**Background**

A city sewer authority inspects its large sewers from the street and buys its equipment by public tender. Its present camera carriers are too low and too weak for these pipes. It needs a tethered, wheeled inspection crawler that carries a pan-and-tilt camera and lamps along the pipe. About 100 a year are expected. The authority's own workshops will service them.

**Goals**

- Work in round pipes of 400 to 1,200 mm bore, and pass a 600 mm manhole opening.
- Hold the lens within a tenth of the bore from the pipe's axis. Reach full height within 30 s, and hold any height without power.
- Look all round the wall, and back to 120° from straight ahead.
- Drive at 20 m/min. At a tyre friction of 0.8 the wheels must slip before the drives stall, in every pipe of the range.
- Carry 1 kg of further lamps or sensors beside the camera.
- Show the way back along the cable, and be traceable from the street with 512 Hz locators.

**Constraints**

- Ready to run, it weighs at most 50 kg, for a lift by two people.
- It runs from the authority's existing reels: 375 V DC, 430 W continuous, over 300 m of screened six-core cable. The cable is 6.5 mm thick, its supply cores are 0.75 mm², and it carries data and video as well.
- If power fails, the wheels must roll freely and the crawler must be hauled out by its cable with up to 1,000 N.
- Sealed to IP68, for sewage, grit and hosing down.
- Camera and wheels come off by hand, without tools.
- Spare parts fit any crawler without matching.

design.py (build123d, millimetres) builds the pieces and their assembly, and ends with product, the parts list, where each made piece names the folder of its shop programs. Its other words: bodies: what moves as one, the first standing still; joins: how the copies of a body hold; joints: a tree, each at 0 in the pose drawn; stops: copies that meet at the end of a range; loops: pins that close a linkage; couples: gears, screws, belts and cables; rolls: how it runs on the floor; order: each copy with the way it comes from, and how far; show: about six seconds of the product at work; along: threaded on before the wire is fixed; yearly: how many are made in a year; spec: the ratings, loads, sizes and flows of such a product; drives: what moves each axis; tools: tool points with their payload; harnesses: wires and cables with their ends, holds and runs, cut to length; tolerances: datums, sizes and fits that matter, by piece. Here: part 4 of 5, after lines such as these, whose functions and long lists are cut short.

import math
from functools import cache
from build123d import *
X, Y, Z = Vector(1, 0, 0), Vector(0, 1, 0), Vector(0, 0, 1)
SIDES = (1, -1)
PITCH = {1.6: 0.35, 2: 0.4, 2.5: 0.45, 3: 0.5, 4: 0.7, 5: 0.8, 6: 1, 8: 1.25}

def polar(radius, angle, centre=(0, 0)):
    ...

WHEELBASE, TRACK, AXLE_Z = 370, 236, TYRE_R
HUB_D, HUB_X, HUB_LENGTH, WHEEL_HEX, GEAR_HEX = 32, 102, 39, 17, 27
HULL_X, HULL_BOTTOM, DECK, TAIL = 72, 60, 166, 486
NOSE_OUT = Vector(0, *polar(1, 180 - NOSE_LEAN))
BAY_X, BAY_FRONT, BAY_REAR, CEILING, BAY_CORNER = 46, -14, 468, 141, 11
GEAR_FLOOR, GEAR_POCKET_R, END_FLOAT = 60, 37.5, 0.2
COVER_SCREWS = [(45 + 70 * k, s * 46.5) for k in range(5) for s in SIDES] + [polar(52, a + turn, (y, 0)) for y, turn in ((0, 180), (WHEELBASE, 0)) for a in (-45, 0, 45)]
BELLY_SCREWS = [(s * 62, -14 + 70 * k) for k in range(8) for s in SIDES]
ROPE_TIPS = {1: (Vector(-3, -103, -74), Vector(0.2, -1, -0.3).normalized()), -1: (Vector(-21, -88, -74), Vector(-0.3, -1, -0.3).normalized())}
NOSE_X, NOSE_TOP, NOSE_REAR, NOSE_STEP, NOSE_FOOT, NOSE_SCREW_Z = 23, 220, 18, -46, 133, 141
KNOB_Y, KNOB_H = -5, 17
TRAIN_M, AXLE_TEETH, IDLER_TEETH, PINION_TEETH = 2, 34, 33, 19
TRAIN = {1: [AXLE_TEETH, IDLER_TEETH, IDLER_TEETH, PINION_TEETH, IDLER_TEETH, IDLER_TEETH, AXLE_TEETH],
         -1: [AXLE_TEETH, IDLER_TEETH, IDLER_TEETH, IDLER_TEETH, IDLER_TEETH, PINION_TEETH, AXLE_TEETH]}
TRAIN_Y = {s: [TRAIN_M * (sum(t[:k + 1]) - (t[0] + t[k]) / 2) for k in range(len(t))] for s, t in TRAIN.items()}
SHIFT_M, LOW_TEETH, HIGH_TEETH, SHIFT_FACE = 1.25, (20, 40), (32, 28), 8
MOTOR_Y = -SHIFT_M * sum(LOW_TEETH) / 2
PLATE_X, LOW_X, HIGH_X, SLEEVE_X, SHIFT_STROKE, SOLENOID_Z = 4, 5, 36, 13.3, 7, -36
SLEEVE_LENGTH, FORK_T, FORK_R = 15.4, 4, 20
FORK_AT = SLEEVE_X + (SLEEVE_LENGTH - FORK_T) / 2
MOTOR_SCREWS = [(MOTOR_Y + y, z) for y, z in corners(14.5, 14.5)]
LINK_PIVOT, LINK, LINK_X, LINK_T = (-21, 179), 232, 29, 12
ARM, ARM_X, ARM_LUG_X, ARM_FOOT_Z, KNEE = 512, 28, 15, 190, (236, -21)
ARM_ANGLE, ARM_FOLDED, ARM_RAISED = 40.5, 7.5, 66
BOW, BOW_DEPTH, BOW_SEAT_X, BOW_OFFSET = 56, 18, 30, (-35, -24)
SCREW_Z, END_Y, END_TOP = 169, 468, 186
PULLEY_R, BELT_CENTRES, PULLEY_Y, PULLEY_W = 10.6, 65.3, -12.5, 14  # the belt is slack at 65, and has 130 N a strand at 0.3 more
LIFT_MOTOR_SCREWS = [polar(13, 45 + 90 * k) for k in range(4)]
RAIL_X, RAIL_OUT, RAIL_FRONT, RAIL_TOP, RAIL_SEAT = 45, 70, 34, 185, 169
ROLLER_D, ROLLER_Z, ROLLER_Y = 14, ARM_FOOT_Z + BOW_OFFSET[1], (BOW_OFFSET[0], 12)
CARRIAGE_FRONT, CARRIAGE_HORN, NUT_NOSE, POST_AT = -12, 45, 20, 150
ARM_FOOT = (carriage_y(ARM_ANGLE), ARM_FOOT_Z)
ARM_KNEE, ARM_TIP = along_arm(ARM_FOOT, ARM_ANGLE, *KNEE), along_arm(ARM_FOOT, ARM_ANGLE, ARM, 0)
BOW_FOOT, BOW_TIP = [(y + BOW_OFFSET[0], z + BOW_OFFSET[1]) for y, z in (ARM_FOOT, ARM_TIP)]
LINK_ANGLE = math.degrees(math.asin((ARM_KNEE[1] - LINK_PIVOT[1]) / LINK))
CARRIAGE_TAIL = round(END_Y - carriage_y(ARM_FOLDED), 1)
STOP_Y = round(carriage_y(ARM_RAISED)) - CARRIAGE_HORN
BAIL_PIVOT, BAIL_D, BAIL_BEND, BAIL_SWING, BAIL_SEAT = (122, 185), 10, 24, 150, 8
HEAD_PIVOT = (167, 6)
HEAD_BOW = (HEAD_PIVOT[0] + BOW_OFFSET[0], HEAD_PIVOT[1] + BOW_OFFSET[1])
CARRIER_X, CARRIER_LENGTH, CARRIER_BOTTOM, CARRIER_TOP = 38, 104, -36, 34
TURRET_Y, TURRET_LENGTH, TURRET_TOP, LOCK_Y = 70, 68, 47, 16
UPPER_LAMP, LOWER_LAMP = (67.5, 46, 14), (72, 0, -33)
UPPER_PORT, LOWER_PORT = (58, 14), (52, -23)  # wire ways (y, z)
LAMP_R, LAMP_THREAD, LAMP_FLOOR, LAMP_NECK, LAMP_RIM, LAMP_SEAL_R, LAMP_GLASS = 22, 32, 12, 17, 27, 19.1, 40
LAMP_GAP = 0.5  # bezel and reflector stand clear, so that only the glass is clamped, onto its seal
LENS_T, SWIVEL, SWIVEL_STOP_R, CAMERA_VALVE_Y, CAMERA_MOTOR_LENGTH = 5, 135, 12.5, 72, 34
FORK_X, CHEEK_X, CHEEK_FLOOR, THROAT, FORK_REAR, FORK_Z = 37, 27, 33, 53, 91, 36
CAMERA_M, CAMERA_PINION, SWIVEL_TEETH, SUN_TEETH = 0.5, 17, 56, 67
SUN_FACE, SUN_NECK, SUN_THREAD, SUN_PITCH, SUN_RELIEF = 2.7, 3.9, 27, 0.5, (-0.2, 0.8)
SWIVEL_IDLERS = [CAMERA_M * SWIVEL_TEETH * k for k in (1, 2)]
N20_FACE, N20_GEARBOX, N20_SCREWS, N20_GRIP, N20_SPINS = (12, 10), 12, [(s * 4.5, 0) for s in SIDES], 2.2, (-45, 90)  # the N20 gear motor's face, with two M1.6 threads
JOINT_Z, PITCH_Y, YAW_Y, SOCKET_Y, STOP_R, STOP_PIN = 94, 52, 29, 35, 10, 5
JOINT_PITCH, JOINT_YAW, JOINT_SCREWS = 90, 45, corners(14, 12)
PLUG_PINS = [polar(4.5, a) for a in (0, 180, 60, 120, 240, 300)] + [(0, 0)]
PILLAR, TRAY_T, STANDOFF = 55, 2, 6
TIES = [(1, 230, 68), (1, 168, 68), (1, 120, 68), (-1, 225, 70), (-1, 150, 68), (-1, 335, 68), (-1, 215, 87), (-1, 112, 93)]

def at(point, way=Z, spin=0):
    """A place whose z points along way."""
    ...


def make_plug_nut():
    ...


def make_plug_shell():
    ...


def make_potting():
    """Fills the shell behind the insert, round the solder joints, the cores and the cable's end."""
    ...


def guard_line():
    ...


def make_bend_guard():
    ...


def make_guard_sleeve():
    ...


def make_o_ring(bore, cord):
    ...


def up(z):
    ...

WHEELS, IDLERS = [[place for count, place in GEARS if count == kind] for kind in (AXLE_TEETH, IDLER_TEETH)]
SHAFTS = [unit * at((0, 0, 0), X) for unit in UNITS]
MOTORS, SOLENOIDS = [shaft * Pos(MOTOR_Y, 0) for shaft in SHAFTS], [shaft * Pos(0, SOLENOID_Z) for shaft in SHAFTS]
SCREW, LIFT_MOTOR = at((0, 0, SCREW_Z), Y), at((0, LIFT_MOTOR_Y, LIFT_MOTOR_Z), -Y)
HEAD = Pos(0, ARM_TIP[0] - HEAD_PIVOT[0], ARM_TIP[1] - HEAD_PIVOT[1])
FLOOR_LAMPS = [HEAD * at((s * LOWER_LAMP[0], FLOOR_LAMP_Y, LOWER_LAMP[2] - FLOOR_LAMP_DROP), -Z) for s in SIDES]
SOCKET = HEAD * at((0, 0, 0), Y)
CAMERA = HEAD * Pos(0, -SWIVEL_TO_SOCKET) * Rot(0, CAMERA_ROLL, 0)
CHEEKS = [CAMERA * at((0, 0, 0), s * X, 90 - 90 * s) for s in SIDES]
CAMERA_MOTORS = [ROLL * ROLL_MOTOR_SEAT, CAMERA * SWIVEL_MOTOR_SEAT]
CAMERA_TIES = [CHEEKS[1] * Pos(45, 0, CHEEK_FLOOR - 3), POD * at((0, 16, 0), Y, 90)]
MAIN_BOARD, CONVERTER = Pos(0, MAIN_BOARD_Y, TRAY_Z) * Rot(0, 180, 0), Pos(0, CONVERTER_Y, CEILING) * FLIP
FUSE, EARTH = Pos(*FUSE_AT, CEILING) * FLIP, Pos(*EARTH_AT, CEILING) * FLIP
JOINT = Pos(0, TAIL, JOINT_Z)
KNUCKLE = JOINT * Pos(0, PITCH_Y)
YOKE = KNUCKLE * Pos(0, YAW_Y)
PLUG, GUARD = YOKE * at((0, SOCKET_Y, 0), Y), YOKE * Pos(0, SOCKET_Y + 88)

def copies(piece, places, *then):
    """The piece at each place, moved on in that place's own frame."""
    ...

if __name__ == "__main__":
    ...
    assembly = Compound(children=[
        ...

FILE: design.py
        PLUG * up(17.42) * make_o_ring(18, 1.5),  # Plug seal-1
        PLUG * make_potting(),  # Potting-1
        PLUG * make_plug_shell(),  # Plug shell-1
        PLUG * make_plug_nut(),  # Plug nut-1
        GUARD * make_bend_guard(),  # Bend guard-1
        *copies(make_guard_sleeve(), [GUARD * at(guard_line() @ t, guard_line() % t) for t in (0.28, 0.96)]),  # Guard sleeve
    ])


# ---------------------------------------------------------------- product

def n(name, *numbers):
    return [f"{name}-{k}" for k in numbers]


def all_of(name, count, batch=1):
    """The copies of one batch of count."""
    return n(name, *range(count * (batch - 1) + 1, count * batch + 1))


def each(number, *names):
    return [f"{name}-{number}" for name in names]


def spot(place, *point):
    return list((place * Pos(*point or (0, 0, 0))).position)


def heading(place, way=Z):
    return list((place * Pos(way)).position - place.position)


def put(names, way, travel=60, **more):
    return {"put": [names] if isinstance(names, str) else names, "from": list(way), "travel": travel, **more}


def group(name, first, *steps):
    return {"group": name, "steps": [{"put": [first]}, *steps]}


def male(d, pitch, z0, z1):
    return [{"male": True, "d": d, "pitch": pitch, "from": [0, 0, z0], "to": [0, 0, z1]}]


def female(points, way, d, depth, pitch=None):
    return [{"male": False, "d": d, "pitch": pitch or PITCH[d], "from": list(Vector(p)), "to": list(Vector(p) + way * depth)} for p in points]


def both_sides(x, points, d, depth):
    return [t for s in SIDES for t in female([(s * x, *p) for p in points], -s * X, d, depth)]


ALUMINIUM, SHEET, STAINLESS, WELDABLE = "aluminium 6061-T6", "aluminium 5052-H32", "stainless steel 303", "stainless steel 304"
BRIGHT, BLUE, BLACK, STEEL = "anodised aluminium", "#161b33 anodised aluminium", "#141518 anodised aluminium", "stainless steel"
MADE = [
    (ALUMINIUM, BRIGHT, ["Hull", "Side cover", "Belly plate", "Nose block", "Right lug", "Left lug", "Gear plate", "Gear case", "Motor bracket", "Carrier", "Upper lamp arm", "Lamp barrel", "Camera fork", "Cheek cover", "Pod", "Rear guard"]),
    (ALUMINIUM, BLUE, ["Right rail", "Left rail", "End block", "Bearing cap", "Lift stop", "Lift arm", "Front link", "Rim half"]),
    (ALUMINIUM, BLACK, ["Head yoke", "Right lamp arm", "Left lamp arm"]),
    (SHEET, BLUE, ["Trough liner"]), (SHEET, BLACK, ["Carrier lid", "Top plate", "Lock plate"]), (SHEET, "aluminium", ["Board tray"]),
    (STAINLESS, STEEL, ["Hub", "Wheel lock", "Axle", "Pulley shaft", "Carriage", "Pivot screw", "Bail screw", "Roller pin", "Lock screw", "Lamp bezel", "Camera base", "Roll plate", "Gear trunnion", "Wire trunnion", "Camera pinion", "Pod bezel",
                        "Tether fork", "Knuckle", "Socket yoke", "Joint screw", "Plug shell", "Plug nut"]),
    (WELDABLE, STEEL, ["Bail", "Bail lug", "Guard sleeve"]), (WELDABLE, "#77777a stainless steel", ["Bowed link"]),
    ("alloy steel 42CrMo4", "steel", ["Axle gear", "Idler", "Pinion shaft", "Quill", "Low wheel", "High wheel", "Low pinion", "High pinion", "Dog sleeve"]),
    ("phosphor bronze", "bronze", ["Shift fork", "Thrust collar", "Roller"]), ("brass C360", "brass", ["Sun gear", "Swivel idler"]),
    ("acetal (POM)", "black plastic", ["Rest knob", "Top cap", "Coil housing", "Thrust washer"]), ("PET", "white plastic", ["LED spacer"]),
    ("rubber NBR", "black rubber", ["Fork gasket", "Cheek gasket", "Pod gasket"]),
    ("FR4", "green board", ["Main board", "Drive board", "Head board", "Camera board", "LED board"]), ("FR4", "white paint", ["Lamp board"]),
]

STANDARD = {
    "Cover screw": "ISO10642 M4x16", "Belly screw": "ISO10642 M5x16", "Nose screw": "ISO10642 M4x20", "Apron screw": "ISO4762 M4x16", "Lug screw": "ISO4762 M4x16", "Rail screw": "ISO4762 M4x10",
    "Liner screw": "ISO7380 M3x6", "End block screw": "ISO4762 M5x35", "Rim screw": "ISO7380 M6x16", "Gear plate screw": "ISO4762 M4x12", "Drive motor screw": "ISO10642 M4x16",
    "Shift fork screw": "ISO7380 M4x10", "Bracket screw": "ISO4762 M4x20", "Lift motor screw": "ISO10642 M3x16", "Link set screw": "ISO4026 M5x6", "Lid screw": "ISO7380 M3x10",
    "Top screw": "ISO7380 M2.5x6", "Yoke screw": "ISO4762 M4x25", "Coil screw": "ISO4762 M3x12", "Coil top screw": "ISO4762 M3x40", "Lamp arm screw": "ISO4762 M3x12", "Lamp board screw": "ISO4762 M2x5",
    "Head board screw": "ISO4762 M2.5x8", "Fork screw": "ISO10642 M3x10", "Cheek screw": "ISO10642 M2x8", "Camera board screw": "ISO4762 M2x8", "Bezel screw": "ISO4762 M2.5x16",
    "LED board screw": "ISO4762 M2x5", "Zoom screw": "ISO4762 M2x5", "Tray screw": "ISO7380 M3x8", "Drive board screw": "ISO7380 M3x6", "Main board screw": "ISO7380 M3x6",
    "Converter screw": "ISO4762 M3x18", "Fuse holder screw": "ISO4762 M3x8", "Earth stud": "ISO4762 M4x8", "Guard screw": "ISO10642 M5x20", "Tether fork screw": "ISO4762 M5x20",
    "Bearing cap screw": "ISO4762 M5x20", "Lift stop screw": "ISO4762 M4x10", "Pulley screw": "ISO4026 M3x6", "Camera socket screw": "ISO10642 M2x8", "Contact plug screw": "ISO4026 M3x10",
    "Flat pack screw": "ISO4762 M3x10", "Plate dowel": "ISO2338 6x12", "Coupling pin": "ISO2338 3x16", "Key pin": "ISO2338 4x16", "Swivel stop": "ISO2338 3x8",
    "Cover dowel": "ISO2338 6x12", "Rope pin": "ISO2338 8x40", "Idler pin": "ISO2338 10x28", "Arm bar": "ISO2338 6x55", "Link pin": "ISO2338 10x32", "Swivel pin": "ISO2338 4x8", "Stop pin": "ISO2338 5x14",
    "Case screw": "ISO4762 M4x40", "Case dowel": "ISO2338 4x10", "Jack screw": "ISO4026 M4x16", "Camera motor screw": "ISO4762 M1.6x4",
    "Wave washer": "DIN137 M8", "Coil washer": "ISO7089 M3", "Standoff": "STANDOFF M3x6", "Gland": "GLAND M12",
    **{name + ring: f"BEARING {number}" for name, number in (("Axle bearing", 6004), ("Cover bearing", 6005), ("Pinion bearing", 6002), ("Support bearing", 6900), ("Nose bearing", 6800), ("Roll bearing", 6803)) for ring in ("", " ring")},
}
O_RINGS = {"Cap seal": "31x2.5", "Lock seal": "8x2.5", "Coil seal": "20.5x1.5", "Yoke seal": "14x1.5", "Plug seal": "18x1.5", "Socket seal": "15.5x1.5", "Contact plug seal": "20x1.2",
           "Port seal": "10x1.5", "Lamp seal": "37x1.2", "Spigot seal": "37.5x1.5", "Swivel seal": "12x1.2", "Wheel lock ring": "12x1.2"}
RUBBER, POLYMER = ("rubber NBR", "black rubber"), ("PA6", "dark grey plastic")
UNITS_BOUGHT = [
    ("pneumatic lug tyre 2.80/2.50-4, 4 ply", "rubber NR", "black rubber", {"Tyre": 720}),
    ("inner tube 2.80/2.50-4 with bent valve TR87", "rubber", "black rubber", {"Inner tube": 120}),
    ("O-ring 315 x 2 NBR", *RUBBER, {"Cover seal": 4}), ("O-ring 367 x 2 NBR", *RUBBER, {"Belly seal": 5}), ("O-ring 39 x 2 NBR", *RUBBER, {"Well seal": 0.5}), ("O-ring 74 x 2 NBR", *RUBBER, {"Lid seal": 1}),
    ("spring-energised PTFE rotary seal 54x58x2.4, light spring 0.5 N/mm", "PTFE", "dark grey plastic", {"Roll seal": 1.5}),
    ("shaft seal 20x35x7 NBR", *RUBBER, {"Axle seal": 9}), ("shaft seal 12x22x7 NBR, type DC, two sprung lips back to back", *RUBBER, {"Nose seal": 4}),
    ("gas fill valve M12x1.5 with seal", WELDABLE, STEEL, {"Fill valve": 12}), ("pressure relief valve M12x1.5 with seal, 1.5 bar", WELDABLE, STEEL, {"Relief valve": 10}),
    ("gas fill valve M5 with seal", WELDABLE, STEEL, {"Head valve": 2, "Camera valve": 2}),
    ("stainless wire rope 4 mm 7x19, 380 long", WELDABLE, STEEL, {"Right rope": 24}), ("stainless wire rope 4 mm 7x19, 360 long", WELDABLE, STEEL, {"Left rope": 23}),
    ("swage sleeve for 4 mm wire rope", SHEET, "aluminium", {"Rope sleeve": 9}),
    ("sintered bronze bush 10x14x10", "sintered bronze", "bronze", {"Idler bush": 5}),
    ("wrapped plain bush 18x20x8", "phosphor bronze", "bronze", {"Low wheel bush": 4, "High wheel bush": 4}), ("wrapped flanged bush 18x20x9", "phosphor bronze", "bronze", {"Plate bush": 6}),
    ("flanged polymer bush 10x12x7", *POLYMER, {"Nose bush": 1, "Lug bush": 1}), ("flanged polymer bush 10x12x13", *POLYMER, {"Pivot bush": 1}),
    ("brushless gear motor 48 V 100 W 4000 rpm, planetary and bevel gearbox 70:1, driven back by 1.2 N m, Hall encoder", "steel C45", "blackened steel", {"Drive motor": 1150, "Drive motor shaft": 52}),
    ("parallel key DIN 6885 3x3x32", "steel C45", "steel", {"Key": 2.5}), ("shim ring 10x13x0.5", "spring steel", "steel", {"Pinion shim": 0.2}),
    ("spring-centred double solenoid actuator 48 V 6 W holding (2 A for 50 ms to pull in), 60 N out and back, 2 x 3.5 mm", "mild steel S235", "zinc steel", {"Shift solenoid": 225, "Shift plunger": 26}),
    ("brushless gear motor 48 V 80 W 6000 rpm, planetary gearbox 26:1, Hall encoder", "steel C45", "blackened steel", {"Lift motor": 450, "Lift motor shaft": 14}),
    ("timing pulley HTD 5M, 14 teeth, 8 mm D bore", ALUMINIUM, "aluminium", {"Pulley": 14}), ("timing belt HTD 200-5M-9", "rubber CR", "black rubber", {"Belt": 7}),
    ("slotted peel-off shim 12x10, 6 thick before peeling, layers of 0.05", SHEET, "aluminium", {"Belt shim": 1}), ("locknut KM0, M10x0.75, stainless", WELDABLE, STEEL, {"Locknut": 4}),
    ("neodymium disc magnet 10x4, epoxy-coated", "mild steel S235", "black paint", {"Home magnet": 2.4}), ("flat reed switch 23x11x4, closes at 2 mT, with leads", "PBT-GF30", "black plastic", {"Home switch": 2}),
    ("thick-film power resistor 22 ohm, TO-247, with leads", "PPS-GF40", "black plastic", {"Brake resistor": 5}),
    ("sealed panel socket M12, 8 pins 2 A, rear-mounting M16x1, with screened lead", WELDABLE, STEEL, {"Deck socket": 18}), ("moulded plug M12, 8 pins 2 A, screened, IP68", "PA6", "black plastic", {"Head plug": 14}),
    ("lead screw Tr14x3 stainless, machined ends, with bronze nut", WELDABLE, STEEL, {"Lead screw": 480}),
    ("lead screw Tr14x3 stainless, machined ends, with bronze nut", "phosphor bronze", "#20283a paint", {"Lead nut": 112}),
    ("hexagon spacer M3x20 male-female", WELDABLE, "blackened steel", {"Cable post": 4}), ("hexagon spacer M3x55 male-female", "brass C360", "nickel", {"Pillar": 12}),
    ("adhesive cable tie mount 12.5x12.5", "PA6", "white plastic", {"Tie mount": 0.3, "Camera tie mount": 0.3}), ("spacer 2.7x5x3", *POLYMER, {"Head board spacer": 0.1}), ("spacer 2.2x4x3", *POLYMER, {"Camera board spacer": 0.1}),
    ("sealed panel socket M12x1, 2 pins, with leads", "brass C360", "nickel", {"Lamp socket": 14}), ("sealed spring-pin socket with keyed flange, 6 pins, with leads", "brass C360", "nickel", {"Camera socket": 15}),
    ("potted ferrite sonde coil 512 Hz to 33 kHz, 12 V 1 W, with leads", "copper", "copper", {"Locating coil": 38}),
    ("toughened glass disc 40x3", "glass", "clear", {"Lamp glass": 9}), ("sapphire window 30x3", "glass", "clear", {"Window": 8}), ("sapphire window 6x1", "glass", "clear", {"Laser window": 0.1}),
    ("LED reflector 35 mm with adhesive foot", "PC", "white plastic", {"Reflector": 1}), ("frosted LED lens 9 mm", "acrylic", "white plastic", {"Main lens": 0.4}), ("frosted LED lens 4 mm", "acrylic", "white plastic", {"Side lens": 0.1}),
    ("sealed LED lamp M12x1, 12 V 1 W, with leads", WELDABLE, STEEL, {"Floor lamp": 11}), ("sealed LED lamp M16x1, 12 V 2 W, with leads", WELDABLE, STEEL, {"Rear lamp": 35}),
    ("sealed colour camera M16x1, 12 V 1 W, with leads", WELDABLE, "blackened steel", {"Rear camera": 38}),
    ("laser module 3.3 mm, 650 nm 1 mW, 3 V 25 mA, board mounting", "brass C360", "brass", {"Laser": 0.3}),
    ("full-HD block camera, 10x zoom, analogue HD-TVI output, 12 V 3 W, with mounting foot", "PC", "black plastic", {"Zoom block": 80}),
    ("snap ring with removal notch for 17 mm shaft, DIN 471 groove", "spring steel", "blackened steel", {"Roll circlip": 1}),
    ("capsule slip ring 12.5 mm, 6 ways 2 A, twisted signal leads, with keyed and sealed contact plug", "PC", "black plastic", {"Slip ring": 6, "Slip ring plug": 7}),
    ("micro gear motor N20 12 V 2 W, spur gearbox 1000:1, 0.25 N m at 30 rpm, with slip clutch and encoder", "steel C45", "steel", {"Camera motor": 18, "Camera motor shaft": 0.6}),
    ("double-row angular contact ball bearing 3000-2RS stainless, 10x26x12", "stainless steel 420", STEEL, {"Thrust bearing": 18, "Thrust bearing ring": 8}),
    ("ball bearing 6701, 12x18x4", "bearing steel 100Cr6", "steel", {"Swivel bearing": 2, "Swivel bearing ring": 1}),
    ("isolated DC converter, half brick with terminals, 375 V to 48 V 500 W", ALUMINIUM, "black plastic", {"Converter": 120}),
    ("covered fuse holder 5x20, with fuse T2A 400 V DC", "PA6-GF30", "black plastic", {"Fuse holder": 4}), ("serrated lock washer DIN 6798 A4.3", WELDABLE, STEEL, {"Earth lock washer": 0.2}),
    ("epoxy potting resin", "resin", "black plastic", {"Potting": 3}),
    ("sealed bulkhead socket with polarising key, 6 pins and earthed shell, 500 V 5 A, with moulded lead", WELDABLE, STEEL, {"Tether socket": 70}), ("plug insert with keyway, 6 pins and screen contact, 500 V 5 A", "PBT-GF30", "black plastic", {"Plug insert": 9}),
    ("rubber hose 10x16, 255 long", "rubber CR", "#3a3d42 rubber", {"Bend guard": 42}),
]
THREADS = {
    "Nose block": female([(0, KNOB_Y, NOSE_TOP)], -Z, 8, 21), "Rest knob": male(8, 1.25, -2.5, -18.5),
    "Axle": female([(0, 0, HUB_X + HUB_LENGTH - 1 - GEAR_FLOOR)], -Z, 8, 17), "Wheel lock": male(8, 1.25, -2.5, -15),
    "Right rail": female([(RAIL_OUT - BAIL_SEAT, *BAIL_PIVOT)], -X, 8, 25 - BAIL_SEAT), "Left rail": female([(BAIL_SEAT - RAIL_OUT, *BAIL_PIVOT)], X, 8, 25 - BAIL_SEAT),
    "Bail screw": male(8, 1.25, -2 - BAIL_SEAT, -11 - BAIL_SEAT),
    "Pivot screw": male(8, 1.25, -2, -11), "Roller pin": male(8, 1.25, -2, -11), "Joint screw": male(6, 1, -1.6, -7.5),
    "Carriage": both_sides(ARM_LUG_X, [(0, 0)], 8, 15) + both_sides(BOW_SEAT_X, [(y, BOW_OFFSET[1]) for y in ROLLER_Y], 8, 12) + female([(0, CARRIAGE_FRONT, SCREW_Z - ARM_FOOT_Z)], Y, 20, NUT_NOSE + 2, 1),
    "Lift arm": female([(*KNEE, ARM_X)], -Z, 8, 12) + female([(*KNEE, -ARM_X)], Z, 8, 12),
    "Head yoke": both_sides(ARM_LUG_X, [HEAD_PIVOT], 8, 15) + both_sides(BOW_SEAT_X, [HEAD_BOW], 8, 13),
    "Carrier": female([(0, LOCK_Y, CARRIER_TOP)], -Z, 8, 14) + female([(0, TURRET_Y, TURRET_TOP)], -Z, 30, 7, 1), "Lock screw": male(8, 1.25, -3, -13.5), "Top cap": male(30, 1, -2, -7.5),
    "Upper lamp arm": female([UPPER_LAMP], Y, LAMP_THREAD, 9, 1), "Right lamp arm": female([LOWER_LAMP], Y, LAMP_THREAD, 9, 1), "Left lamp arm": female([(-LOWER_LAMP[0], *LOWER_LAMP[1:])], Y, LAMP_THREAD, 9, 1),
    "Lamp barrel": male(LAMP_THREAD, 1, -2, -7) + male(42, 1, LAMP_NECK + 2, LAMP_RIM), "Lamp bezel": female([(0, 0, LAMP_NECK + LAMP_GAP)], Z, 42, 7.5, 1),
    "Camera base": female([(0, 0, -3)], Z, SUN_THREAD, 3 + SUN_RELIEF[0], SUN_PITCH), "Sun gear": male(SUN_THREAD, SUN_PITCH, SUN_NECK, 6),
    "Knuckle": both_sides(19.7, [(0, 0)], 6, 7.7) + female([(0, YAW_Y, 18)], -Z, 6, 8) + female([(0, YAW_Y, -18)], Z, 6, 8),
    "Tether socket": male(20, 1, 0, -11) + male(26, 1.5, 4, 18), "Plug nut": female([(0, 0, 7)], Z, 26, 10.5, 1.5),
    "Fill valve": male(12, 1.5, 0, -8), "Relief valve": male(12, 1.5, 0, -8), "Lead nut": male(20, 1, 0, -NUT_NOSE),
    "Drive motor": female([(y - MOTOR_Y, z) for y, z in MOTOR_SCREWS], -Z, 4, 10), "Lift motor": female(LIFT_MOTOR_SCREWS, -Z, 3, 8),
    "Shift solenoid": male(14, 1, 0, 8), "Shift plunger": female([(0, 0, PLATE_X + FORK_AT)], -Z, 4, 9), "Camera motor": female(N20_SCREWS, -Z, 1.6, 2.5),
    "Cable post": male(3, 0.5, 0, -6), "Pillar": male(3, 0.5, 0, -6) + female([(0, 0, PILLAR)], -Z, 3, 8),
    "Lead screw": male(10, 0.75, TAIL - 1, TAIL + 5), "Locknut": female([(0, 0, 0)], Z, 10, 4, 0.75), "Pulley": female([(PULLEY_R, 0, PULLEY_W / 2)], -X, 3, PULLEY_R - 3),
    "Gear trunnion": female([(0, 0, CHEEK_FLOOR + 3.5)], -Z, 5, 8), "Head valve": male(5, 0.8, 0, -5), "Camera valve": male(5, 0.8, 0, -5),
    "Deck socket": male(16, 1, 0, 15) + female([(0, 0, 15)], -Z, 12, 9, 1), "Head plug": male(12, 1, 0, -9),
    "Lamp socket": male(12, 1, 0, -6), "Floor lamp": male(12, 1, 0, -5), "Rear lamp": male(16, 1, 0, -18), "Rear camera": male(16, 1, 0, -18),
}
pieces = {name: {"folder": name.lower().replace(" ", "_"), "material": material, "finish": finish} for material, finish, names in MADE for name in names}
pieces |= {name: {"bought": kind, "finish": STEEL} for name, kind in STANDARD.items()}
pieces |= {name: {"bought": "ORING " + size} for name, size in O_RINGS.items()}
pieces |= {name: {"bought": kind, "material": material, "finish": finish, "grams": grams} for kind, material, finish, parts in UNITS_BOUGHT for name, grams in parts.items()}
for name, threads in THREADS.items():
    pieces[name]["threads"] = threads
pieces["Roll circlip"]["flexible"] = pieces["Roll seal"]["flexible"] = True

bodies, joints, couples, joins, stops, drives = {"hull": ["Hull-1"]}, [], [], [], [], []


def joint(name, on, moving, point, axis, kind="hinge", **more):
    """A joint, and the body of the same name that it moves."""
    bodies[name] = moving
    joints.append({"name": name, "type": kind, "on": on, "moves": name, "at": list(point), "axis": list(axis), **more})


def geared(follows, drive, ratio, *between, **more):
    couples.append({"follows": follows, "drive": drive, "ratio": ratio, "between": list(between), **more})


def joined(how, first, second):
    second = [second] * len(first) if isinstance(second, str) else second
    joins.extend([a, b, how] for a, b in zip(first, second, strict=True))


# Each side: motor, two-speed dog shift, pinion, idlers and two axles
for k, (s, hand) in enumerate(zip(SIDES, ("right", "left")), 1):
    wheels, idlers, train = iter((2 * k - 1, 2 * k)), iter(range(4 * k - 3, 4 * k + 1)), []
    for count, y in zip(TRAIN[s], TRAIN_Y[s]):
        if count == AXLE_TEETH:
            w = next(wheels)
            name = f"{hand} {'rear' if y else 'front'} wheel"
            moving = each(w, "Axle gear", "Axle", "Hub", "Wheel lock", "Wheel lock ring", "Tyre", "Inner tube", "Axle bearing ring", "Cover bearing ring") + all_of("Rim half", 2, w) + all_of("Rim screw", 4, w)
            joined("press", each(w, "Axle bearing ring", "Cover bearing ring"), f"Axle-{w}")
            joined("press", n("Axle bearing", w) + all_of("Axle seal", 2, w), ["Hull-1"] + n("Side cover", k, k))
        elif count == IDLER_TEETH:
            i = next(idlers)
            name, moving = f"idler {i}", each(i, "Idler", "Idler bush")
            joined("press", each(i, "Idler bush", "Idler pin"), [f"Idler-{i}", "Hull-1"])
        else:
            name, moving = f"{hand} pinion", each(k, "Pinion shaft", "Pinion bearing ring", "Quill", "Thrust collar")
        joint(name, "hull", moving, (s * (GEAR_FLOOR + HULL_X) / 2, y, AXLE_Z), X)
        if train:
            geared(name, train[-1][0], -train[-1][1] / count, moving[0], train[-1][2])
        train.append((name, count, moving[0]))
    joint(f"{hand} motor", "hull", each(k, "Drive motor shaft", "Key", "Low pinion", "High pinion", "Pinion shim", "Support bearing ring"), spot(MOTORS[k - 1]), X)
    for wheel, x in (("Low wheel", LOW_X), ("High wheel", HIGH_X)):
        joint(f"{hand} {wheel.lower()}", "hull", each(k, wheel, wheel + " bush"), spot(SHAFTS[k - 1], 0, 0, x + SHIFT_FACE / 2), X)
    joint(f"{hand} shift", "hull", each(k, "Shift plunger", "Shift fork", "Shift fork screw"), spot(SOLENOIDS[k - 1]), s * X, "slide", range=[0, SHIFT_STROKE])
    joint(f"{hand} dog", f"{hand} pinion", n("Dog sleeve", k), spot(SHAFTS[k - 1], 0, 0, SLEEVE_X + SLEEVE_LENGTH / 2), s * X, "slide")
    geared(f"{hand} low wheel", f"{hand} pinion", 1, *each(k, "Low wheel", "Dog sleeve"))  # a dog clutch, engaged in low gear only
    geared(f"{hand} motor", f"{hand} low wheel", -LOW_TEETH[1] / LOW_TEETH[0], *each(k, "Low pinion", "Low wheel"))
    geared(f"{hand} high wheel", f"{hand} motor", -HIGH_TEETH[0] / HIGH_TEETH[1], *each(k, "High wheel", "High pinion"))
    stops += [{"joint": f"{hand} shift", "at": end, "between": each(k, "Shift plunger", "Shift solenoid")} for end in (0, SHIFT_STROKE)]
    # In low gear, 250:1; high gear, 110:1, gives 19 N m at 219 degrees a second
    drives += [{"joint": f"{hand} front wheel", "by": each(k, "Drive motor", "Drive motor shaft"), "rated": 38, "peak": 45, "speed": 96},
               {"joint": f"{hand} shift", "by": each(k, "Shift solenoid", "Shift plunger"), "rated": 60, "peak": 60, "speed": 100}]
    joined("press", each(k, "Pinion bearing ring", "Support bearing ring", "Low wheel bush", "High wheel bush", "Plate bush"), each(k, "Pinion shaft", "Drive motor shaft", "Low wheel", "High wheel", "Gear plate"))
for k, hand in enumerate(("right", "left"), 1):  # each fork takes its sleeve from low gear through neutral to high gear
    geared(f"{hand} dog", f"{hand} shift", 1, *each(k, "Dog sleeve", "Shift fork"))

# The lift
LIFT_RANGE = [STOP_Y + CARRIAGE_HORN - ARM_FOOT[0], END_Y - CARRIAGE_TAIL - ARM_FOOT[0]]
HEAD_PARTS = (each(1, "Carrier", "Lid seal", "Carrier lid", "Top plate", "Top cap", "Lamp socket", "Lock plate", "Lock screw", "Camera socket", "Head yoke", "Yoke seal", "Coil housing", "Locating coil",
                   "Cap seal", "Lock seal", "Coil seal", "Socket seal", "Contact plug seal", "Right lamp arm", "Left lamp arm", "Head board", "Camera base", "Spigot seal", "Sun gear", "Slip ring plug", "Contact plug screw", "Key pin", "Head valve", "Gland")
              + n("Pivot screw", 5, 6, 7, 8)
              + [copy for count, names in ((2, ("Camera socket screw", "Upper lamp arm", "Floor lamp", "Roll bearing", "Coil top screw")), (6, ("Top screw", "Coil washer")), (8, ("Lamp seal", "Lamp board screw")), (10, ("Lamp arm screw",)),
                                           (4, ("Lid screw", "Yoke screw", "Coil screw", "Port seal", "Lamp barrel", "Lamp bezel", "Lamp glass", "Lamp board", "Reflector", "Head board spacer", "Head board screw")))
                 for name in names for copy in all_of(name, count)])
joint("lift", "hull", each(1, "Carriage", "Lead nut", "Home magnet") + all_of("Roller pin", 4) + all_of("Roller", 4) + n("Pivot screw", 1, 2), (0, ARM_FOOT[0], SCREW_Z), Y, "slide", range=LIFT_RANGE)
joint("lead screw", "hull", each(1, "Lead screw", "Pulley shaft", "Coupling pin", "Pulley", "Locknut", "Nose bearing ring", "Thrust bearing ring"), spot(SCREW, 0, 0, NOSE_REAR), Y)
joint("lift motor", "hull", ["Lift motor shaft-1", "Pulley-2", "Pulley screw-1"], spot(LIFT_MOTOR), Y)
joint("arm", "lift", ["Lift arm-1"] + n("Arm bar", 1, 2) + n("Pivot bush", 1, 2, 5, 6) + n("Pivot screw", 3, 4), (0, *ARM_FOOT), X)
joint("head", "arm", HEAD_PARTS, (0, *ARM_TIP), X)
loops = []
for k, (s, hand) in enumerate(zip(SIDES, ("right", "left")), 1):
    x = s * (LINK_X + LINK_T / 2)
    joint(f"{hand} front link", "hull", each(k, "Front link", "Link pin", "Link set screw") + n("Pivot bush", 2 + k) + ["Cable post-1"] * (s < 0), (x, *LINK_PIVOT), X)
    joint(f"{hand} bowed link", "lift", n("Bowed link", k) + n("Pivot bush", 6 + k, 8 + k), (x, *BOW_FOOT), X)
    loops += [{"between": [f"{hand} front link", "arm"], "at": [x, *ARM_KNEE], "axis": list(X)}, {"between": [f"{hand} bowed link", "head"], "at": [x, *BOW_TIP], "axis": list(X)}]
geared("lead screw", "lift", -360 / 3, "Lead screw-1", "Lead nut-1", unit=True)
couples.append({"follows": "lift motor", "drive": "lead screw", "between": ["Pulley-2", "Pulley-1"], "belt": "Belt-1"})
stops += [{"joint": "lift", "at": LIFT_RANGE[0], "between": ["Carriage-1", "Lift stop-1"]}, {"joint": "lift", "at": LIFT_RANGE[1], "between": ["Carriage-1", "End block-1"]}]
# The lift counts from its home switch, which the carriage's magnet trips through the deck shortly before the folded stop; the count is kept without power
drives.append({"joint": "lift", "by": each(1, "Lift motor", "Lift motor shaft"), "rated": 1700, "peak": 2000, "speed": 11.5})
joint("bail", "hull", ["Bail-1"] + n("Bail lug", 1, 2), (0, *BAIL_PIVOT), X, range=[0, BAIL_SWING], after={"lift": LIFT_RANGE[1]}, holds_by="hand")
stops += [{"joint": "bail", "at": 0, "between": ["Bail-1", "Side cover-1"]}, {"joint": "bail", "at": BAIL_SWING, "between": ["Bail lug-1", "Side cover-1"]}]

# The camera
FORK_PARTS = (each(1, "Camera fork", "Roll plate", "Roll seal", "Thrust washer", "Fork gasket", "Roll circlip", "Slip ring", "Camera board", "Camera tie mount", "Camera valve", "Swivel stop")
              + all_of("Fork screw", 4) + all_of("Camera motor screw", 4) + all_of("Cheek screw", 12) + all_of("Camera board spacer", 3)
              + all_of("Camera board screw", 3) + [copy for k in (1, 2) for copy in each(k, "Cheek gasket", "Cheek cover", "Camera motor", "Swivel pin", "Swivel bearing", "Swivel seal", "Roll bearing ring")])
POD_PARTS = (each(1, "Pod", "Pod gasket", "Pod bezel", "Window", "LED spacer", "LED board", "Zoom block", "Gear trunnion", "Wire trunnion") + ["Camera tie mount-2"] + all_of("Main lens", 4) + all_of("Side lens", 8)
             + [copy for k in (1, 2) for copy in each(k, "Bezel screw", "Laser", "Laser window", "LED board screw", "Zoom screw", "Swivel bearing ring")])
ACROSS = Vector(heading(CHEEKS[0]))
joint("camera roll", "head", FORK_PARTS, spot(SOCKET), Y)
joint("camera swivel", "camera roll", POD_PARTS, spot(CAMERA), ACROSS, range=[-SWIVEL, SWIVEL])
# At power-up the swivel finds its zero on a stop; the roll takes its own from the tilt chip on the camera board
stops += [{"joint": "camera swivel", "at": s * SWIVEL, "between": ["Pod-1", "Swivel stop-1"]} for s in SIDES]
joint("roll motor", "camera roll", each(1, "Camera motor shaft", "Camera pinion"), spot(CAMERA_MOTORS[0]), Y)
joint("swivel motor", "camera roll", each(2, "Camera motor shaft", "Camera pinion"), spot(CAMERA_MOTORS[1]), ACROSS)
for k, y in enumerate(SWIVEL_IDLERS, 1):
    joint(f"swivel idler {k}", "camera roll", n("Swivel idler", k), spot(CHEEKS[0], y, 0, CHEEK_FLOOR + 2), ACROSS)
geared("roll motor", "camera roll", SUN_TEETH / CAMERA_PINION, "Camera pinion-1", "Sun gear-1")
geared("swivel idler 1", "camera swivel", -1, "Swivel idler-1", "Gear trunnion-1")
geared("swivel idler 2", "swivel idler 1", -1, "Swivel idler-2", "Swivel idler-1")
geared("swivel motor", "swivel idler 2", -SWIVEL_TEETH / CAMERA_PINION, "Camera pinion-2", "Swivel idler-2")
drives += [{"joint": "camera roll", "by": each(1, "Camera motor", "Camera motor shaft"), "rated": 0.9, "peak": 1, "speed": 45},
           {"joint": "camera swivel", "by": each(2, "Camera motor", "Camera motor shaft"), "rated": 0.7, "peak": 0.8, "speed": 50}]

# The cable joint
joint("tether pitch", "hull", ["Knuckle-1"] + all_of("Joint screw", 4) + all_of("Wave washer", 4) + all_of("Stop pin", 4), spot(KNUCKLE), X, range=[-JOINT_PITCH, JOINT_PITCH], holds_by=each(1, "Wave washer", "Tether fork"))
joint("tether yaw", "tether pitch", each(1, "Socket yoke", "Tether socket", "Plug insert", "Plug shell", "Plug seal", "Potting", "Plug nut", "Bend guard") + n("Guard sleeve", 1, 2), spot(YOKE), Z, range=[-JOINT_YAW, JOINT_YAW],
      holds_by=["Wave washer-3", "Socket yoke-1"])
for s in SIDES:
    stops += [{"joint": "tether pitch", "at": s * JOINT_PITCH, "between": ["Stop pin-1", "Tether fork-1"]}, {"joint": "tether yaw", "at": s * JOINT_YAW, "between": ["Stop pin-3", "Socket yoke-1"]}]

# Bought pins, bushes and lip seals are drawn at their nominal size, without the oversize that presses
# Pivot screws, bail screws, roller pins, joint screws, the lead nut, the locknut, the sun gear, the tether socket, the solenoids and all screws of wheels, drives and camera motors are set with threadlocker, which no join lists
joined("press", all_of("Cover dowel", 4) + all_of("Plate dowel", 4) + n("Rope pin", 1, 2), "Hull-1")
joined("press", each(1, "Nose bearing", "Nose seal") + n("Nose bush", 1, 2), "Nose block-1")
joined("press", n("Lug bush", 1, 2) + ["Key pin-1"], each(1, "Right lug", "Left lug", "Carrier"))
joined("press", each(1, "Coupling pin", "Thrust bearing ring"), each(1, "Pulley shaft", "Lead screw"))
joined("glue", ["Home magnet-1"], "Carriage-1")
joined("glue", all_of("Reflector", 4), all_of("Lamp board", 4))
joined("press", n("Arm bar", 1, 2) + n("Pivot bush", 1, 2, 5, 6), "Lift arm-1")
joined("press", n("Pivot bush", 3, 4, 7, 8, 9, 10), n("Front link", 1, 2) + n("Bowed link", 1, 2, 1, 2))
joined("press", all_of("Standoff", 12), "Board tray-1")
joined("press", all_of("Stop pin", 4), "Knuckle-1")
joined("press", n("Roll bearing", 1, 2), "Camera base-1")
joined("press", n("Swivel pin", 1, 2) + ["Swivel stop-1"], "Camera fork-1")
joined("press", n("Swivel bearing ring", 1, 2), each(1, "Gear trunnion", "Wire trunnion"))
joined("press", each(1, "Gear trunnion", "Wire trunnion"), "Pod-1")  # and sealed with retaining compound
joined("glue", n("Camera pinion", 1, 2), n("Camera motor shaft", 1, 2))
joined("glue", ["Window-1"] + all_of("Main lens", 4) + all_of("Side lens", 8) + n("Laser", 1, 2) + n("Laser window", 1, 2), "Pod bezel-1")
joined("glue", each(1, "Slip ring", "Plug insert"), each(1, "Roll plate", "Plug shell"))
joined("glue", all_of("Tie mount", len(TIES)), "Hull-1")
joined("glue", n("Camera tie mount", 1, 2), each(1, "Camera fork", "Zoom block"))
joined("weld", n("Bail lug", 1, 2), "Bail-1")  # TIG
joined("crimp", n("Rope sleeve", 1, 2) + n("Guard sleeve", 1, 2), each(1, "Right rope", "Left rope", "Bend guard", "Bend guard"))
joined("glue", each(1, "Bend guard", "Potting"), "Plug shell-1")
joined("linked", each(1, "Right rope", "Left rope"), n("Rope pin", 1, 2))


def bearing(name, k):
    return each(k, name, name + " ring")


def drive_steps(k, s):
    out, wheels = s * X, (2 * k - 1, 2 * k)
    return [
        group(f"low wheel {k}", f"Low wheel-{k}", put(n("Low wheel bush", k), -out)),
        group(f"high wheel {k}", f"High wheel-{k}", put(n("High wheel bush", k), out)),
        group(f"quill {k}", f"Quill-{k}", put(f"@low wheel {k}", -out)),
        group(f"dog {k}", f"Dog sleeve-{k}", put(n("Shift fork", k), -Z)),
        group(f"drive {k}", f"Gear plate-{k}", put(n("Plate bush", k), out), put(each(k, "Drive motor", "Drive motor shaft"), -out, 90), put(all_of("Drive motor screw", 4, k), out),
              put(n("Key", k), s * Y), put(n("Low pinion", k), out), put(each(k, "Shift solenoid", "Shift plunger"), -out),
              put(f"@quill {k}", out), put(f"@dog {k}", out), put(n("Shift fork screw", k), out), put(f"@high wheel {k}", out), put(n("High pinion", k), out), put(n("Pinion shim", k), out),
              put(bearing("Support bearing", k), out), put(all_of("Case dowel", 2, k), out), put(n("Gear case", k), out), put(all_of("Case screw", 4, k), out)),
        put(all_of("Plate dowel", 2, k), -Z, 120), put(f"@drive {k}", -Z, 120), put(all_of("Gear plate screw", 3, k), -Z, 120),
        group(f"pinion {k}", f"Pinion shaft-{k}", put(bearing("Pinion bearing", k), -out, 80), put(n("Thrust collar", k), -out, 80)), put(f"@pinion {k}", out, 100),
        *[step for w in wheels for step in (put(bearing("Axle bearing", w), out),
                                            group(f"axle {w}", f"Axle-{w}", put(n("Axle gear", w), out, 100), put(bearing("Cover bearing", w), out, 100)), put(f"@axle {w}", out))],
        put(all_of("Idler pin", 4, k) + all_of("Cover dowel", 2, k) + n("Rope pin", k), out),
        *[step for i in range(4 * k - 3, 4 * k + 1) for step in (group(f"idler {i}", f"Idler-{i}", put(n("Idler bush", i), out)), put(f"@idler {i}", out))]]


def cover_steps(k, s):
    out, wheels = s * X, (2 * k - 1, 2 * k)
    return [
        group(f"cover {k}", f"Side cover-{k}", put(n("Cover seal", k), -out)),
        put(f"@cover {k}", out, 100), put(all_of("Cover screw", len(COVER_SCREWS), k), out),
        put(n("Axle seal", *[2 * w - 1 for w in wheels]), out), put(n("Axle seal", *[2 * w for w in wheels]), out)]


def wheel_steps(w):
    out = Vector(heading(WHEELS[w - 1]))
    return [group(f"wheel {w}", f"Tyre-{w}", {"put": n("Inner tube", w), "in_place": "threaded"}, put(n("Rim half", 2 * w - 1), out), put(n("Rim half", 2 * w), -out), put(n("Hub", w), -out), put(all_of("Rim screw", 4, w), out)),
            put(f"@wheel {w}", out, 80), put(n("Wheel lock ring", w), out), put(n("Wheel lock", w), out)]


def from_both_sides(name, first=1, way=X):
    return [put(n(name, first), way), put(n(name, first + 1), -way)]


def bush_in_arm(k):
    return {"put": n("Pivot bush", k), "path": [[-14 if k % 2 else 14, 0, 0], [0, 0, -40 if k < 3 else 40]]}


order = [
    {"put": ["Hull-1"]}, *drive_steps(1, 1), *drive_steps(2, -1),
    # Trough, nose block and lift drive
    put("Trough liner-1", Z), put(all_of("Liner screw", 6) + ["Lift stop-1"], Z), put(all_of("Lift stop screw", 4), Z), put("Deck socket-1", -Z, 120),
    group("nose", "Nose block-1", put(bearing("Nose bearing", 1), Y), put("Nose seal-1", Y), *from_both_sides("Nose bush"), put("Well seal-1", -Z), put("Pulley-1", -Z), put("Pulley shaft-1", Y), put("Rest knob-1", Z)),
    put("@nose", Z, 100), put(n("Nose screw", 1, 2), -Z, 120), put("Apron screw-1", -Y),
    put(each(1, "Right rail", "Left rail"), Z), put(all_of("Rail screw", 12), Z, 40),
    group("arm", "Lift arm-1", *[bush_in_arm(k) for k in (1, 2, 5, 6)], put(n("Arm bar", 1, 2), X)),
    *[group(f"bow {k}", f"Bowed link-{k}", put(n("Pivot bush", 6 + k, 8 + k), -s * X)) for k, s in enumerate(SIDES, 1)],
    group("lift", "Carriage-1", put("Home magnet-1", -Z), put(each(1, "Lead nut", "Lead screw"), -Y, 200), put("@arm", Z), *from_both_sides("Pivot screw"),
          *[step for k, s in enumerate(SIDES, 1) for step in (put(f"@bow {k}", s * X), put(all_of("Roller pin", 2, k), s * X), put(all_of("Roller", 2, k), s * X))]),
    # The coupling pin goes in level, so that a C-frame press reaches both sides of the shaft from above
    {"put": ["@lift"], "path": [[0, 200, 0], [0, 0, 100]]}, {"put": ["Coupling pin-1"], "path": [[-20, 0, 0], [0, 0, 100]]},
    put("End block-1", Y), put(all_of("End block screw", 4), Z), put(bearing("Thrust bearing", 1), Y), put("Locknut-1", Y), put("Bearing cap-1", Y), put(n("Bearing cap screw", 1, 2), Y),
    group("lift motor", "Motor bracket-1", put(each(1, "Lift motor", "Lift motor shaft"), Y), put(all_of("Lift motor screw", 4), -Y), put("Pulley-2", -Y), put("Pulley screw-1", X)),
    # The endless belt goes in with the upper pulley, and is slipped over the lower one before the jack screws draw it taut and the shims go in; it is listed last
    put(n("Belt shim", 1, 2), -Z, 120), put("@lift motor", -Z, 120), put(n("Bracket screw", 1, 2) + n("Jack screw", 1, 2), -Z, 120), {"put": ["Belt-1"], "in_place": "wound"},
    *[step for k, (s, lug) in enumerate(zip(SIDES, ("Right lug-1", "Left lug-1")), 1) for step in (
        group(f"link {k}", f"Front link-{k}", put(n("Pivot bush", 2 + k) + n("Link pin", k), -s * X), put(n("Link set screw", k), (0, *polar(-1, LINK_ANGLE)))),
        put(f"@link {k}", s * X), put(n("Pivot screw", 2 + k), s * X), group(f"lug {k}", lug, put(n("Lug bush", k), -s * X)), {"put": [f"@lug {k}"], "path": [[9 * s, 0, 0], [0, 0, 60]]})],
    put(all_of("Lug screw", 4), Z), put("Cable post-1", X, 20), *cover_steps(1, 1), *cover_steps(2, -1),
    # Tail and boards
    put(each(1, "Rear camera", "Rear lamp") + ["Gland-2"], Y), put("Rear guard-1", Y), put("Guard screw-1", Y), put("Tether fork-1", Y), put(all_of("Tether fork screw", 4), Y, 90),
    group("cable joint", "Socket yoke-1", put("Tether socket-1", Y), put("Knuckle-1", -Y), *from_both_sides("Stop pin", 3, Z), *from_both_sides("Wave washer", 3, Z), *from_both_sides("Joint screw", 3, Z)),
    put("@cable joint", Y), *from_both_sides("Stop pin"), *from_both_sides("Wave washer"), *from_both_sides("Joint screw"),
    *[{"put": n("Tie mount", k), "path": [[-2 * s, 0, 0], [0, 0, -60]]} for k, (s, _, _) in enumerate(TIES, 1)],
    put(each(1, "Converter", "Fuse holder", "Earth lock washer", "Home switch", "Brake resistor") + all_of("Pillar", 8), -Z, 120),
    put(all_of("Converter screw", 4) + n("Flat pack screw", 1, 2) + each(1, "Fuse holder screw", "Earth stud"), -Z, 120),
    group("tray", "Board tray-1", put(all_of("Standoff", 12), Z)), put("@tray", -Z), put(all_of("Tray screw", 4), -Z),
    put(all_of("Drive board", 3) + ["Main board-1"], -Z), put(all_of("Drive board screw", 12) + all_of("Main board screw", 4), -Z),
    # Head
    group("coil", "Coil housing-1", put(each(1, "Locating coil", "Coil seal"), -Y)),
    group("camera socket", "Camera socket-1", put("Socket seal-1", Y)),
    group("head", "Carrier-1", put("Key pin-1", -Y), put("@camera socket", -Y), put(n("Camera socket screw", 1, 2), -Y),
          put("Lamp socket-1", Z), put(each(1, "Top plate", "Lock plate"), Z), put(all_of("Top screw", 6), Z),
          put(each(1, "Cap seal", "Lock seal"), Z), put("Top cap-1", Z),
          put("Yoke seal-1", Y), put("Head yoke-1", Y), put(all_of("Yoke screw", 4) + ["Gland-1"], Y), put("@coil", Z), put(all_of("Coil washer", 4), Y), put(all_of("Coil screw", 4), Y),
          put(n("Coil washer", 5, 6), Z), put(all_of("Coil top screw", 2), Z),
          *[step for k, (s, arm) in enumerate(zip(SIDES, ("Right lamp arm-1", "Left lamp arm-1")), 1)
            for step in (put(all_of("Port seal", 2, k), s * X), put([arm, f"Upper lamp arm-{k}"], s * X), put(all_of("Lamp arm screw", 5, k), s * X))],
          put(n("Floor lamp", 1, 2), -Z), put(all_of("Lamp seal", 4), -Y), put(all_of("Lamp barrel", 4), -Y), put(all_of("Lamp board", 4), -Y), put(all_of("Lamp board screw", 8), -Y),
          put(all_of("Reflector", 4) + all_of("Lamp seal", 4, 2), -Y), put(all_of("Lamp glass", 4), -Y), put(all_of("Lamp bezel", 4), -Y),
          put(all_of("Head board spacer", 4), -Z, 90), put("Head board-1", -Z, 90), put(all_of("Head board screw", 4), -Z, 90)),
    put("@head", -Y, 90), *from_both_sides("Pivot screw", 5), *from_both_sides("Pivot screw", 7), {"put": ["Head plug-1"], "path": [[0, 0, 110], [0, -200, 0]]},
    put("Lid seal-1", -Z), put("Carrier lid-1", -Z), put(all_of("Lid screw", 4) + ["Head valve-1"], -Z),
    group("belly", "Belly plate-1", put("Belly seal-1", Z)), put("@belly", -Z), put(all_of("Belly screw", len(BELLY_SCREWS)), -Z), put(each(1, "Fill valve", "Relief valve"), NOSE_OUT),
    # Camera
    group("bezel", "Pod bezel-1", put(["Window-1"] + all_of("Main lens", 4) + all_of("Side lens", 8) + n("Laser window", 1, 2), -Y), put(n("Laser", 1, 2), Y), put("LED spacer-1", Y), put("LED board-1", Y), put(n("LED board screw", 1, 2), Y)),
    group("zoom", "Zoom block-1", put("Camera tie mount-2", heading(CAMERA_TIES[1]))),
    group("roll plate", "Roll plate-1", put(each(1, "Camera motor", "Camera motor shaft"), -Y), put(n("Camera motor screw", 1, 2), Y), put(each(1, "Camera pinion", "Slip ring"), Y), put("Roll seal-1", Y),
          put(all_of("Camera board spacer", 3), -Y), put("Camera board-1", -Y), put(all_of("Camera board screw", 3), -Y)),
    group("camera base", "Camera base-1", put(bearing("Roll bearing", 2), -Y), put(bearing("Roll bearing", 1), -Y), put("Sun gear-1", -Y), put("Spigot seal-1", Y)),
    group("contact plug", "Slip ring plug-1", put("Contact plug seal-1", -Y)),
    # Each trunnion takes its bearing at the bench, and is then pressed into the pod against an anvil in the pod's open room
    group("gear trunnion", "Gear trunnion-1", put(bearing("Swivel bearing", 1), -ACROSS)), group("wire trunnion", "Wire trunnion-1", put(bearing("Swivel bearing", 2), ACROSS)),
    group("camera", "Camera fork-1", {"put": each(2, "Camera motor", "Camera motor shaft"), "path": [list(ACROSS * -10), [0, 40, 0]]}, put(n("Camera motor screw", 3, 4), ACROSS), put("Pod-1", -Y, 90), put("Swivel stop-1", ACROSS),
          *from_both_sides("Swivel seal", 1, ACROSS), put("@gear trunnion", ACROSS), put("@wire trunnion", -ACROSS), put("Camera tie mount-1", -ACROSS),
          put(n("Swivel pin", 1, 2) + ["Camera pinion-2"], ACROSS), put("Swivel idler-1", ACROSS), put("Swivel idler-2", ACROSS), put("@zoom", -Y, 80), put(n("Zoom screw", 1, 2), -Y, 80),
          put("Pod gasket-1", -Y), put("Fork gasket-1", Y), put("@bezel", -Y), put(n("Bezel screw", 1, 2), -Y), put("@roll plate", Y), put(all_of("Fork screw", 4), Y),
          *from_both_sides("Cheek gasket", 1, ACROSS), *from_both_sides("Cheek cover", 1, ACROSS), put(all_of("Cheek screw", 6), ACROSS), put(all_of("Cheek screw", 6, 2), -ACROSS),
          put("Thrust washer-1", Y), put("@camera base", Y), put("Roll circlip-1", Y), put("@contact plug", Y), put("Contact plug screw-1", X), put("Camera valve-1", heading(CAMERA, -Z))),
    put("@camera", -Y), put("Lock screw-1", Z),
    # Bail, ropes, wheels and tether
    group("bail", "Bail-1", put(n("Bail lug", 1, 2), Z)), {"put": ["@bail"], "path": [[0, 0, 30], [0, 400, 0]]}, *from_both_sides("Bail screw"),
    {"put": each(1, "Right rope", "Left rope"), "in_place": "threaded"}, *[put(n("Rope sleeve", k), ROPE_TIPS[s][1], 40) for k, s in enumerate(SIDES, 1)],
    *[step for w in range(1, 5) for step in wheel_steps(w)],
    # The plug is made up and potted on the tether at the bench, and screwed on as one
    group("plug", "Plug shell-1", put("Plug insert-1", -Y), put("Plug seal-1", -Y)), put("@plug", Y), put("Plug nut-1", Y, 120), put("Bend guard-1", Y), {"put": n("Guard sleeve", 1, 2), "along": "Bend guard-1"},
    {"put": ["Potting-1"], "in_place": "poured"},
]


def socket(board, reference, **more):
    return {"board": board, "ref": reference, **more}


def lead(copy, point, out, by="lead", **more):
    return {"on": copy, "by": by, "at": list(point), "out": list(out), **more}


def strip(point, along, **more):
    return {"by": "strip", "at": list(point), "along": list(along), **more}


def tie(copy, point, along=-Y):
    return {"tie": copy, "at": list(point), "along": list(along)}


def wall_tie(k, bundle):
    s, y, z = TIES[k - 1]
    return tie(f"Tie mount-{k}", (s * (BAY_X - 3.3 - bundle / 2), y, z))


def gland(k, point, along):
    return {"by": f"Gland-{k}", "at": list(Vector(point) + along * 16), "along": list(along)}

def loom(first, second, cores, start=1, other=1):
    """Wires of (net, size and colour, amps) on pins in turn."""
    return [[net, f"{first}.{start + k}", f"{second}.{other + k}", size, amps] for k, (net, size, amps) in enumerate(cores)]


def six_cores(rail, amps, power, signal, back="GND", video=("VIDEO", "VIDEO_RTN")):
    return [(rail, f"{power} red", amps), (back, f"{power} black", amps)] + [(net, f"{signal} {colour}", 0.05) for net, colour in zip(("CANH", "CANL", *video), ("violet", "grey", "white", "orange"))]


def cable(kind, d, first, second, cores, power=None):
    """power: the section of the supply and earth cores, where it is more than that of the others."""
    section = lambda size: f" {power} mm2" if power and "AWG22" in size else ""
    return {"kind": kind, "d": d, "from": first, "to": second, "cores": [[net, str(k), str(k), size.split()[-1] + section(size), amps] for k, (net, size, amps) in enumerate(cores, 1)]}


def motor_cores(amps):
    return ([(net, f"AWG22 PTFE {colour}", amps) for net, colour in zip("UVW", ("brown", "orange", "yellow"))]
            + [(net, f"AWG26 PTFE {colour}", 0.02) for net, colour in zip(("+5V", "GND", "HALL1", "HALL2", "HALL3"), ("red", "black", "blue", "green", "white"))])


def pair(switched, amps, rail="+12VL"):
    return [(rail, "AWG26 PTFE red", amps), (switched, "AWG26 PTFE black", amps)]


def fine(nets, amps):
    return [(net, f"AWG30 PTFE {colour}", amps) for net, colour in zip(nets.split(), ("red", "black", "white", "blue", "yellow", "green"))]


def in_head(x, y, z):
    return spot(HEAD, x, y, z)


def lamp_harnesses(k, s, hand):
    upper, lower = in_head(s * CARRIER_X, *UPPER_PORT), in_head(s * CARRIER_X, *LOWER_PORT)
    return [{"name": f"{hand} upper lamp", "after": "Lamp barrel-1",
             "ends": {"board": socket("Head board-1", f"J{1 + 2 * k}", after="Head board screw-1", fitted_in_place=True, keyed="lead length"), "lamp": socket(f"Lamp board-{k}", "J1", out=list(Y))},
             "runs": [["lamp", 90, in_head(s * 62, 55, UPPER_LAMP[2]), upper, in_head(s * 22, 63, 7), "board"]], "wires": loom("board", "lamp", pair("UPPER>LAMP", 0.3, "+12VL>+12V"))},
            {"name": f"{hand} lower lamps", "after": "Lamp barrel-1",
             "ends": {"board": socket("Head board-1", f"J{2 + 2 * k}", after="Head board screw-1", fitted_in_place=True, keyed="lead length"), "lamp": socket(f"Lamp board-{k + 2}", "J1", out=list(Y)),
                      "floor": lead(f"Floor lamp-{k}", spot(FLOOR_LAMPS[k - 1], 0, 0, -5), Z)},
             "holds": {"fork": {"at": in_head(s * 60, *LOWER_PORT), "along": list(-s * X)}},
             "runs": [["lamp", 75, in_head(s * LOWER_LAMP[0], 30, -30), "fork", 80, lower, in_head(s * 23, 53, -12), "board"], ["floor", 45, in_head(s * 72, 42, -30), "fork"]],
             "wires": loom("board", "lamp", pair("LOWER>LAMP", 0.3, "+12VL>+12V")) + loom("board", "floor", pair("FLOOR", 0.1), 3)}]


# 375 V DC, 1.2 A, isolated: from the reel, whose emergency stop cuts it and with it all drives; by the tether, the tail lead and a 2 A fuse to the converter.
# 300 m of tether drop 4.5% of it. The tether's screen earths the plug, the hull and the 48 V return, which gives bus and video their ground; beyond the converter nothing is over 52 V.
# 48 V, 10.4 A (8 A at rated loads, 9.4 A at all peaks): from the converter to the main board; from there by a slow 4 A fuse each and the drive bus to the three drive boards, which limit at 3.1 A and fuse the solenoid at 1 A.
# Above 51 V the main board's chopper burns braking energy in the resistor on the hull.
# The main board blocks the lift while the wheels drive, because both at once would overload the reel.
# 12 V, 5 A: from the main board by a 0.5 A fuse to the rear camera and lamp, and by a 4 A fuse and the head lead to the head board; there 2 A for the lamps, 1 A for coil and socket, 1.25 A for the camera; in the camera 0.75 A for the pod.
# 5 V and 3.3 V: made on each board for its own logic, Hall sensors and encoders; the main board's come from 48 V, and outlast a fault in the head.
# Lift motor and its Hall encoder: drive board 1, lift leads; home switch: main board. Right motor, encoder and shift solenoid: drive board 2, right leads. Left ones: drive board 3, left leads.
# Four lamps, two floor lamps, locating coil and lamp socket: switches on the head board. Tilt: chips on the main and camera boards. Hull, head and camera each hold dry gas at 0.5 bar and have a pressure chip.
# Roll and swivel motors with their encoders: camera board. Zoom block, LEDs and lasers: camera board, pod lead through the hollow trunnion.
# Video: a twisted pair with its own return from the zoom block to the main board, which sends it on balanced, with 12 dB of pre-emphasis, to the reel's equaliser.
# A drive board cuts its motor's current for each shift. Without power the motors give no torque, and the shift solenoids spring to neutral, so that the crawler can be pulled out; the lead screw holds the lift.
TETHER = six_cores("+375V", 1.2, "AWG22 silicone 600 V", "AWG26 silicone 600 V", "RETURN", ("VIDEO_P", "VIDEO_N")) + [("PE", "AWG22 silicone 600 V green-yellow", 0)]
HEAD_LEAD = six_cores("+12VH", 1.4, "AWG24 PTFE", "AWG24 PTFE") + [("+12VH", "AWG24 PTFE brown", 1.4), ("GND", "AWG24 PTFE blue", 1.4)]
HEAD_CABLE = ("4x2x0.25 screened twisted-pair robot cable", 5.2)
SHIFT_CORES = [(net, f"AWG26 PTFE {colour}", 0.5) for net, colour in (("+48VS", "red"), ("LOW", "blue"), ("HIGH", "white"))]
LOW, CABLE_X, ARM_WAY = HULL_BOTTOM + 5, -13, (0, *polar(1, 180 - ARM_ANGLE))
harnesses = [
    # The tether goes on to the reel, 300 or 500 m; its open end is put on the plug's body, and its earthed screen is listed as a seventh core
    {"name": "Tether", "after": "Guard sleeve-1",
     "ends": {"plug": lead("Plug insert-1", spot(PLUG, 0, 0, 32), Y, "solder", pins={str(k): spot(PLUG, x, y, 32) for k, (x, y) in enumerate(PLUG_PINS, 1)}),
              "reel": {"by": "open", "at": [-542, 400, 398], "out": [0.35, 0.3, -0.9], "body": "tether yaw"}},
     "holds": {"aramid": {"by": "Potting-1", "at": spot(PLUG, 0, 0, 58), "along": list(Y)}},
     "runs": [["plug", 24, "aramid", 1460, spot(GUARD), *[spot(GUARD, *(guard_line() @ (k / 4))) for k in range(1, 5)], [88, 970, 60], [60, 1000, 35], [-20, 965, 8], [-94, 920, 4], [-254, 697, 4], [-292, 627, 4],
               [-366, 540, 66], [-465, 460, 225], "reel"]],
     "cables": [cable("6x0.25 screened twisted-pair orange aramid-reinforced robot cable 600 V", 6.5, "plug", "reel", TETHER, 0.75)]},
    {"name": "Tail lead", "after": "Main board screw-1",
     "ends": {"socket": lead("Tether socket-1", spot(PLUG, 0, 0, -11), -Y, "mould"), "strip": strip((0, BAY_REAR + 2, JOINT_Z), -Y), "data": socket("Main board-1", "J6", fitted_in_place=True),
              "power": lead("Converter-1", spot(CONVERTER, 0, -20.5, 16), Y, "ferrule", row=list(X), pitch=7.5, after="Converter screw-1"),
              "fuse": lead("Fuse holder-1", spot(FUSE, -3.5, 0, 12), -Z, "solder", row=list(Y), pitch=15, after="Fuse holder screw-1"),
              "earth": lead("Earth stud-1", spot(EARTH, 0, 0, 0.6), Y, "ring M4", row=list(-Z), after="Earth stud-1")},
     "holds": {"gland": gland(2, spot(JOINT), Y), "fork": {"at": [5, 452, 101], "along": list(Z)}},
     "runs": [["socket", 91, "gland", 32, "strip", 23, "fork", 70, [20, 440, 106], [33, 424, 106], "fuse"], ["fork", 38, [2, 461, 115], "power"], ["strip", 50, [6, 457, 78], [6, 451, 68], "data"],
              ["strip", 105, [-8, 450, 94], [-30, 444, 98], [-39, 448, 122], [-38, 438, 135], "earth"]],
     "cables": [cable("7x0.14 twisted-pair robot cable 600 V", 5.2, "socket", "strip", TETHER, 0.34)],
     "wires": loom("strip", "fuse", TETHER[:1]) + loom("fuse", "power", [("FUSED", *TETHER[0][1:])], 2) + loom("strip", "power", TETHER[1:2], 2, 2) + loom("strip", "data", TETHER[2:6], 3)
     + loom("strip", "earth", TETHER[6:], 7) + loom("earth", "data", [("PE>GND", "AWG24 silicone green-yellow", 0)], 1, 5)},
    {"name": "Supply", "after": "Main board screw-1",
     "ends": {"converter": lead("Converter-1", spot(CONVERTER, 0, 16, 20), -Z, "ferrule", row=list(X), pitch=7.5, after="Converter screw-1"), "main": socket("Main board-1", "J1")},
     "runs": [["converter", 120, [12, 420, 100], [24, 452, 95], [24, 461, 76], [24, 452, 63], "main"]],
     "wires": loom("converter", "main", [("+48V", "AWG18 silicone red", 8), ("GND", "AWG18 silicone black", 8)])},
